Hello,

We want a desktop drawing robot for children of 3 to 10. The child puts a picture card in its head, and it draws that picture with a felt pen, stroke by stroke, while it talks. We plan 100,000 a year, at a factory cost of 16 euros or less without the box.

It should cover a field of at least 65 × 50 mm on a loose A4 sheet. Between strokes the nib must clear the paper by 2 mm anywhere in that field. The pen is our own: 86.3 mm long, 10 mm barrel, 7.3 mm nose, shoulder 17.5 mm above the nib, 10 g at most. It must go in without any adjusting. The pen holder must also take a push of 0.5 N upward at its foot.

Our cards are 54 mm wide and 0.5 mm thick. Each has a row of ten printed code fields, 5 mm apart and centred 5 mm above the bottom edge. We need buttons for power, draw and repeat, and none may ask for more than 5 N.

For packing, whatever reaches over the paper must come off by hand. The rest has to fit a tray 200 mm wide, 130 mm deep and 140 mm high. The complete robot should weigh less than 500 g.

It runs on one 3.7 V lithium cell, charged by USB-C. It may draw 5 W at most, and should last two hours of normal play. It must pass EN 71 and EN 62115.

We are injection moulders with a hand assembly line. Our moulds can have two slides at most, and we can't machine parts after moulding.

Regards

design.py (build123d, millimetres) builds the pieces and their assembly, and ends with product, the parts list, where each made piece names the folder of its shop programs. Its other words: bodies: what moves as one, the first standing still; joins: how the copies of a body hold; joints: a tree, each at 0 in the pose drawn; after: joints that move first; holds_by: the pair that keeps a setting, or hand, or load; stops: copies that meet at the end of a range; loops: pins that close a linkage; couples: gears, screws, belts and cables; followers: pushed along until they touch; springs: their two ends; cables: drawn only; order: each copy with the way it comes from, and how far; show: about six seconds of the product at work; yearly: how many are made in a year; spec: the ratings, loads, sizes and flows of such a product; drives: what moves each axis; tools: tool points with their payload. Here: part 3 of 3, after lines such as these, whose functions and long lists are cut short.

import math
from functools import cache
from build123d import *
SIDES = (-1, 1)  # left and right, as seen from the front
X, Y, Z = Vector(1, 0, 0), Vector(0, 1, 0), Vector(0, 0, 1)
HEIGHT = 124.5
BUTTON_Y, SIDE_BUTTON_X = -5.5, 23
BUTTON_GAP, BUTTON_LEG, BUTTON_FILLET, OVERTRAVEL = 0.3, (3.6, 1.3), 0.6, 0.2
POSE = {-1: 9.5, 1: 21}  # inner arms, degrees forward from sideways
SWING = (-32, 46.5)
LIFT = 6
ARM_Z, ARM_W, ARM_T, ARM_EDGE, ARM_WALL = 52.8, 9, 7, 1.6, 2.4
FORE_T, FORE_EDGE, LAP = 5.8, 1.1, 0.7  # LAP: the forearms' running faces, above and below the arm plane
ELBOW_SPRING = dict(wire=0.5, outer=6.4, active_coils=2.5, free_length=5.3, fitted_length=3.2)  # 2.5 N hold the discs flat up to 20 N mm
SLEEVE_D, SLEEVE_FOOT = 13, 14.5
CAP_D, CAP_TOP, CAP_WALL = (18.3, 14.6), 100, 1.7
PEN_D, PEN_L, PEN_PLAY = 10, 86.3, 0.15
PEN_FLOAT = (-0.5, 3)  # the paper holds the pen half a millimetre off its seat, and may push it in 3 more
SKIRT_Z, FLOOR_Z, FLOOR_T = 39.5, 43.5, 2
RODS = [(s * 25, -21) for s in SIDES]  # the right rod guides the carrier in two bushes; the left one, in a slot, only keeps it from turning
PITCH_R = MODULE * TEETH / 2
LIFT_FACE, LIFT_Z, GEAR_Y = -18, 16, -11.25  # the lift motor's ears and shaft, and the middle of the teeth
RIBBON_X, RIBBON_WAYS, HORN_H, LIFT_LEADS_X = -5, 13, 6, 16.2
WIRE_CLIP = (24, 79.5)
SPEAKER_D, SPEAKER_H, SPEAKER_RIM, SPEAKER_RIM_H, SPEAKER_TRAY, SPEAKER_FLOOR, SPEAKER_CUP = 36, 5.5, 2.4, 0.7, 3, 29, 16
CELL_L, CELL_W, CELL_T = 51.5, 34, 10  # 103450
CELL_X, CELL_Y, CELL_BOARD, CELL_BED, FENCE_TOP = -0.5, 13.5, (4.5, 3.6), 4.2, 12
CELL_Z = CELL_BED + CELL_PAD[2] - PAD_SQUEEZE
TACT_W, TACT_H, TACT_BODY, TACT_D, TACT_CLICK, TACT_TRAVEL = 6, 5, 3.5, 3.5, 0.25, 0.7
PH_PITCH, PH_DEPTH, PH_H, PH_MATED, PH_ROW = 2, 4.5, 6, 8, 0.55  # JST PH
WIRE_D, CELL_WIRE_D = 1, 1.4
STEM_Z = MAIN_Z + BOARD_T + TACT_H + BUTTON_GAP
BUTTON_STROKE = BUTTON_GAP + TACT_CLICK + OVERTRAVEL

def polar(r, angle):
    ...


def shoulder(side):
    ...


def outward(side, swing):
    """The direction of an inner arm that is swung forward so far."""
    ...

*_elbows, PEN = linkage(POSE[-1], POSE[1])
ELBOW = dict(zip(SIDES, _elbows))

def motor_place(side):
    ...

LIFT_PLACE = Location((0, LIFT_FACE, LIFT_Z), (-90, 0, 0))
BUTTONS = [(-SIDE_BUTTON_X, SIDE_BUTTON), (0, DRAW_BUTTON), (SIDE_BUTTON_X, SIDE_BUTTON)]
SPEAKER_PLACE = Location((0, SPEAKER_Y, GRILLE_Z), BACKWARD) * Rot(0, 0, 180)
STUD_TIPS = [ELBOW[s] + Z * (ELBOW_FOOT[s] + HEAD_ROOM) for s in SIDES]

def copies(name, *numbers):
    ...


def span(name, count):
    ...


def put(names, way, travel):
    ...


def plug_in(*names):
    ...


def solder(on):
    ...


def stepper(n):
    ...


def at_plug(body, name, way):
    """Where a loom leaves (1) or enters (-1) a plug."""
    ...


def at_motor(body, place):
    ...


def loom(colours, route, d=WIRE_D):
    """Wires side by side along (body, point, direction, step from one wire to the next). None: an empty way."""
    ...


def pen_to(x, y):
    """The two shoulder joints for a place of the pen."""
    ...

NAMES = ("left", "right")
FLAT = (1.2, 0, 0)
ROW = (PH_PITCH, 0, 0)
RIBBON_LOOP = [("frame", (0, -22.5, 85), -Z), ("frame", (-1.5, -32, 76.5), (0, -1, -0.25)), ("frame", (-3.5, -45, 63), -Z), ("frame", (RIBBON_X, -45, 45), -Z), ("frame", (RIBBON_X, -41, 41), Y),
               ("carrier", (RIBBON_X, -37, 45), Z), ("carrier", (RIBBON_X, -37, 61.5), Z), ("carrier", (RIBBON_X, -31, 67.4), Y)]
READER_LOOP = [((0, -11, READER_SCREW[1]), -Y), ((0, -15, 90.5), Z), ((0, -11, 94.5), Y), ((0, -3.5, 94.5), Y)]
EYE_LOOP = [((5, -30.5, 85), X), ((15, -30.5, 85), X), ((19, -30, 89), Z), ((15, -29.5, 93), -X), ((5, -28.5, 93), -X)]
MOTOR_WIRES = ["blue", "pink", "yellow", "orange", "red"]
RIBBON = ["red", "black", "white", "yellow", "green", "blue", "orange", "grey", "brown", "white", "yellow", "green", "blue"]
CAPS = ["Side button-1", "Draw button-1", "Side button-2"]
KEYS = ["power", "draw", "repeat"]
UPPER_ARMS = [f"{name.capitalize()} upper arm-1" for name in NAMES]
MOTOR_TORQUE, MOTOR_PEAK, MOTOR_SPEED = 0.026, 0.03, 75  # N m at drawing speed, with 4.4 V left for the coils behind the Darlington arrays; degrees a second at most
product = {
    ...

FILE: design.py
    "joints": [
        {"name": "lift", "type": "slide", "on": "frame", "moves": "carrier", "at": [*RODS[1], FLOOR_Z], "axis": [0, 0, 1], "range": [0, LIFT]},
        {"name": "lift pinion", "type": "hinge", "on": "frame", "moves": "pinion", "at": [0, LIFT_FACE, LIFT_Z], "axis": [0, -1, 0]},  # 58 degrees, with the rack
        # The forearms tie the arms together: one reaches the back of its swing only while the other stands forward, and the controller sees to that.
        *[{"name": f"{name} shoulder", "type": "hinge", "on": "carrier", "moves": f"{name} arm", "at": list(shoulder(s) + Z * ARM_Z), "axis": [0, 0, -s],
           "range": [limit - POSE[s] for limit in SWING], "after": {f"{other} shoulder": SWING[1] - 6 - POSE[-s]}} for s, name, other in zip(SIDES, NAMES, NAMES[::-1])],
        # The elbows and the pen joint don't turn all round: they follow the linkage
        *[{"name": f"{name} elbow", "type": "hinge", "on": f"{name} arm", "moves": f"{name} forearm", "at": list(ELBOW[s] + Z * ARM_Z), "axis": [0, 0, -s]} for s, name in zip(SIDES, NAMES)],
        {"name": "pen float", "type": "slide", "on": "left forearm", "moves": "pen", "at": list(PEN + Z * ARM_Z), "axis": [0, 0, 1], "range": list(PEN_FLOAT), "holds_by": "load", "after": {"lift": LIFT}},
        # A button lies on its switch, whose dome lifts it again; the gap between the two is for the tolerances
        *[{"name": f"{key} button", "type": "slide", "on": "frame", "moves": f"{key} button", "at": [x, BUTTON_Y, b["rim"]], "axis": [0, 0, -1], "range": [0, BUTTON_STROKE],
           "holds_by": "hand"} for key, (x, b) in zip(KEYS, BUTTONS)],
        *[{"name": f"{key} switch", "type": "slide", "on": "frame", "moves": f"{key} plunger", "at": [x, BUTTON_Y, STEM_Z - BUTTON_GAP], "axis": [0, 0, -1], "range": [0, TACT_CLICK + OVERTRAVEL]}
          for key, (x, b) in zip(KEYS, BUTTONS)],
    ],
    "loops": [{"between": ["left forearm", "right forearm"], "at": list(PEN + Z * (ARM_Z - LAP - FORE_T / 2)), "axis": [0, 0, 1]}],
    "couples": [{"follows": "lift pinion", "drive": "lift", "ratio": math.degrees(1 / PITCH_R), "between": ["Pinion-1", "Rack-1"]}],
    "followers": [{"joint": f"{key} switch", "between": [f"Tact plunger-{k + 1}", cap], "toward": -1} for k, (key, cap) in enumerate(zip(KEYS, CAPS))],
    "stops": [{"joint": "lift", "at": 0, "between": ["Carrier-1", "Lower shell-1"]}, {"joint": "lift", "at": LIFT, "between": ["Carrier cover-1", "Upper shell-1"]},
              *[{"joint": f"{key} button", "at": 0, "between": [cap, "Upper shell-1"]} for key, cap in zip(KEYS, CAPS)],
              *[{"joint": f"{key} button", "at": BUTTON_STROKE, "between": [cap, "Main board-1"]} for key, cap in zip(KEYS, CAPS)],
              *[{"joint": "pen float", "at": at, "between": ["Pen barrel-1", stop]} for at, stop in zip(PEN_FLOAT, ("Holder sleeve-1", "Holder cap-1"))]],
    "springs": [*[{"copy": f"Elbow spring-{n}", "from": [upper, list(at)], "to": [lower, list(at + Z * ELBOW_SPRING["fitted_length"])]}
                  for n, at, upper, lower in zip((1, 2), STUD_TIPS, ("left forearm", "right arm"), ("left arm", "right forearm"))],
                {"copy": "Pen spring-1", "from": ["left forearm", list(PEN + Z * (CAP_TOP - CAP_WALL))], "to": ["pen", list(PEN + Z * PEN_L)]}],
    "drives": [{"joint": "lift", "by": ["Stepper case-3", "Stepper shaft-3"], "rated": round(1000 * MOTOR_TORQUE / PITCH_R, 1), "peak": round(1000 * MOTOR_PEAK / PITCH_R, 1),
                "speed": round(math.radians(MOTOR_SPEED) * PITCH_R, 1)},
               *[{"joint": f"{name} shoulder", "by": [f"Stepper case-{n}", f"Stepper shaft-{n}"], "rated": MOTOR_TORQUE, "peak": MOTOR_PEAK, "speed": MOTOR_SPEED} for n, name in zip((1, 2), NAMES)]],
    "tools": [{"on": "Holder sleeve-1", "at": list(PEN), "payload_kg": 0.01}],
    # Rails. USB 5 V, 0.3 A: USB-C socket to the TP4056 on the charge board, which charges the cell and watches its thermistor.
    # Cell 3.7 V, 1.35 A at most, behind a 1.5 A resettable fuse: cell loom to the charge board, power loom to the motion board, two wires of the ribbon on to the main board.
    # 3.3 V, 0.15 A: regulator on the main board, for controller, flash and reader.
    # Motor rail 5.3 V, 0.55 A: boost stage on the main board, behind a load switch that starts softly, and that the controller opens at a press of the power button; by the ribbon to the motion board, whose logic and sensors it feeds too.
    # Each stepper: a ULN2003 on the motion board, by its own five leads. Hall switches and limit switch: on the motion board, three wires of the ribbon to the controller.
    # Reader: twelve wires, ten of them to the controller's analogue inputs. Speaker: amplifier on the main board, two wires. Eye lamps: a transistor on the main board, two wires.
    # The ribbon, 120 mm long, is all that joins head and base. Its loop hangs in the well before the carrier, and lets the head be held 75 mm up while its lower plug is pushed in from the front.
    "cables": [
        *[wire for s, name in zip(SIDES, NAMES) for wire in loom(MOTOR_WIRES[::-1], [
            at_motor("carrier", motor_place(s)), ("carrier", (s * 7, 32.5, 36), Z, FLAT), ("carrier", (s * 13.5, 33, 62.5), Z, (PH_PITCH, 0, 0)), at_plug("carrier", f"{name} motor", -1)])],
        *loom(MOTOR_WIRES, [at_motor("frame", LIFT_PLACE), ("frame", (8, -33.5, 46), (1, 0, 0.25), (0.3, 0, -1.2)), ("frame", (20.5, -35, 55), Z, FLAT), ("carrier", (LIFT_LEADS_X, -29, 67.4), Y, ROW),
                            at_plug("carrier", "lift motor", -1)]),
        *loom(["red", "white", "black"], [("frame", (CELL_X + CELL_L / 2, CELL_Y, CELL_Z + CELL_T / 2), X, (0, -1.6, 0)), ("frame", (37, 20, 17), (0, 1, 0.5), (1.6, 0, 0)),
                                          ("frame", (26, 27, 28), (-1, 0.4, 0.9), (0.55, 1.5, 0)), ("frame", (16.5, 36, 41), (-1, 0.4, 0), (0, 1.15, 1.15)), at_plug("frame", "cell", -1)], CELL_WIRE_D),
        *loom(["red", "black", None, "yellow"], [at_plug("frame", "power out", 1), ("frame", (-8, 45, 45), (0.2, 0, 1), FLAT), ("frame", (-3, 33.5, 58), Z, FLAT), ("carrier", (-2, 33, 73), Z, FLAT),
                                           ("carrier", (-1, 28.7, 77.5), -Y, FLAT), at_plug("carrier", "power in", -1)]),
        *loom(["red", "black"], [("frame", (SPEAKER_PLACE * Pos(0, -(SPEAKER_CUP + SPEAKER_FLOOR) / 4, -SPEAKER_TRAY - 1.2)).position, -Y, (3, 0, 0)), ("frame", (9, 35.5, 70), (1, 0, 1), (0.85, 0, -0.85)),
                                 ("frame", (19, 31, WIRE_CLIP[1]), (1, -1, 0), (0.85, 0.85, 0)), *[("frame", (WIRE_CLIP[0], y, WIRE_CLIP[1]), -Y, FLAT) for y in (22, 13)],
                                 ("frame", (WIRE_CLIP[0], 7, 86), Z, FLAT), at_plug("frame", "speaker", -1)]),
        # The eye and reader looms are 45 to 50 mm long, and lie in a loop each.
        *loom(["red", None, "black"], [at_plug("frame", "eyes in", 1), *[("frame", at, way, (0, -0.6, 0)) for at, way in EYE_LOOP], at_plug("frame", "eyes out", -1)]),
        *loom(RIBBON[:12], [at_plug("frame", "reader out", 1), *[("frame", at, way, ROW) for at, way in READER_LOOP], at_plug("frame", "reader in", -1)]),
        *loom(RIBBON, [at_plug("frame", "motion out", 1), *[(*point, ROW) for point in RIBBON_LOOP], at_plug("carrier", "motion in", -1)]),
    ],
    "order": [
        put("Lower shell-1", Z, 0),
        put(span("Guide rod", 2), Z, 70),
        {"group": "lift drive", "steps": [put("Lift bracket-1", Z, 0), put(stepper(3), -Y, 30), put(copies("Motor screw", 5, 6), -Y, 30), put("Pinion-1", Y, 15)]},
        put("@lift drive", Z, 80), put(span("Bracket screw", 2), Z, 80),
        {"group": "cell strap", "steps": [put("Cell strap-1", Z, 0), put("Cell pad-2", -Z, 10)]},
        put("Cell pad-1", Z, 80), put("Cell-1", Z, 80), put("@cell strap", Z, 70), put(span("Strap screw", 2), Z, 70),
        {"group": "charge board", "steps": [put("Charge board-1", Z, 0), *solder("charge")]},
        {"put": ["@charge board"], "path": [[0, -3, 0], [0, 0, 60]]}, put(span("Charge board screw", 2), Z, 60), *plug_in("cell", "power out"),
        {"group": "motion board", "steps": [put("Motion board-1", Z, 0), *solder("motion"), put("Limit switch-1", Z, 10)]},
        *[{"group": f"{name} inner arm", "steps": [put(f"Inner arm-{n}", Z, 0), put(f"Homing magnet-{n}", Z, 15)]} for n, name in zip((1, 2), NAMES)],
        {"group": "carrier", "steps": [put("Carrier-1", Z, 0), put("Rod bush-1", -Z, 10), put("Rod bush-2", Z, 10), put(stepper(1), -Z, 20), put(stepper(2), -Z, 20), put(span("Motor screw", 4), -Z, 30),
                                       put("Rack-1", -Z, 20), put(span("Rack screw", 2), Z, 25),
                                       *[put(f"@{name} inner arm", Z, 35) for name in NAMES]]},  # each is pressed on while its motor's can stands on an anvil
        put("@carrier", Z, 65),  # the lift motor is run downward from a test plug meanwhile, and its pinion draws the rack into mesh
        put("Carrier cover-1", Z, 35), put("@motion board", Z, 20), put(span("Carrier screw", 4), Z, 25), *plug_in("left motor", "right motor", "lift motor", "power in"),
        {"group": "eye board", "steps": [put("Eye board-1", Z, 0), *solder("eye")]},
        {"group": "face", "steps": [put("Visor-1", Z, 0), put("Eye lens-1", Y, 20), put("@eye board", Y, 20), put(span("Eye board screw", 2), Y, 20), *plug_in("eyes in")]},
        {"group": "main board", "steps": [put("Main board-1", Z, 0), *solder("main"), *[put([f"Tact switch-{n}", f"Tact plunger-{n}"], Z, 8) for n in (1, 2, 3)]]},
        {"group": "reader board", "steps": [put("Reader board-1", Z, 0), *solder("reader")]},
        {"group": "reader", "steps": [put("Card guide-1", Z, 0), put("Reader mask-1", -Y, 10), put("@reader board", -Y, 10), put(span("Reader screw", 2), -Y, 15), *plug_in("reader out")]},
        {"group": "speaker", "steps": [put("Speaker holder-1", Z, 0), put(["Speaker basket-1", "Speaker cone-1"], -Y, 12), put(span("Speaker screw", 3), -Y, 12)]},
        {"group": "head", "steps": [
            put("Upper shell-1", Z, 0), put("Ear disc-1", -X, 15), put("Ear disc-2", X, 15), put("@face", -Y, 30), put(CAPS, -Z, 85),
            put("@main board", -Z, 75), put(span("Main board screw", 4), -Z, 75), put("@reader", -Z, 75), put("@speaker", -Z, 60), put(span("Lug screw", 4), -Z, 70),
            *plug_in("reader in", "speaker", "eyes out", "motion out")]},
        *plug_in("motion in"), put("@head", Z, 45), put(span("Shell screw", 4), -Z, 80), put(span("Grip pad", 3), -Z, 10),
        # Each collar is snapped on loose, and is turned tight once its arm is in.
        *[put(part, polar(1, outward(s, POSE[s])), 18) for s, n, arm in zip(SIDES, (1, 2), UPPER_ARMS) for part in (f"Collar-{n}", arm)],
        {"group": "right forearm", "steps": [put("Right forearm-1", Z, 0), put("Thrust washer-2", Z, 8)]},
        put("@right forearm", -Z, 12), put("Thrust washer-1", Z, 8), put("Left forearm-1", Z, 25), put(span("Elbow spring", 2), -Z, 12), put(span("Elbow screw", 2), -Z, 12),
        {"group": "cap", "steps": [put("Holder cap-1", Z, 0), put("Pen spring-1", -Z, 45)]},
        put("Holder sleeve-1", -Z, 40), put(["Pen barrel-1", "Pen tip-1"], Z, 80), put("@cap", Z, 40),
    ],
    "show": [
        {"move": {"draw button": BUTTON_STROKE}, "light": True, "seconds": 0.3},
        {"move": {"draw button": 0, "lift": LIFT, "pen float": PEN_FLOAT[0]}, "seconds": 0.8},
        {"move": pen_to(-36, -100), "seconds": 0.7},
        {"move": {"lift": 0, "pen float": 0}, "seconds": 0.8},
        *[{"move": pen_to(x, y), "seconds": 0.8} for x, y in ((-36, -142), (36, -142), (36, -85), (-36, -85))],
        {"move": {"lift": LIFT, "pen float": PEN_FLOAT[0]}, "seconds": 0.8},
        {"move": pen_to(PEN.X, PEN.Y), "seconds": 0.6},
    ],
    "spec": {"size": [None, None, HEIGHT + 1.4], "grams": 420, "volts": 3.7, "watts": 5, "run_hours": 2,
             "loads": [{"on": "Holder sleeve-1", "newtons": 0.5, "way": [0, 0, 1], "at": list(PEN + Z * SLEEVE_FOOT)}]},
}
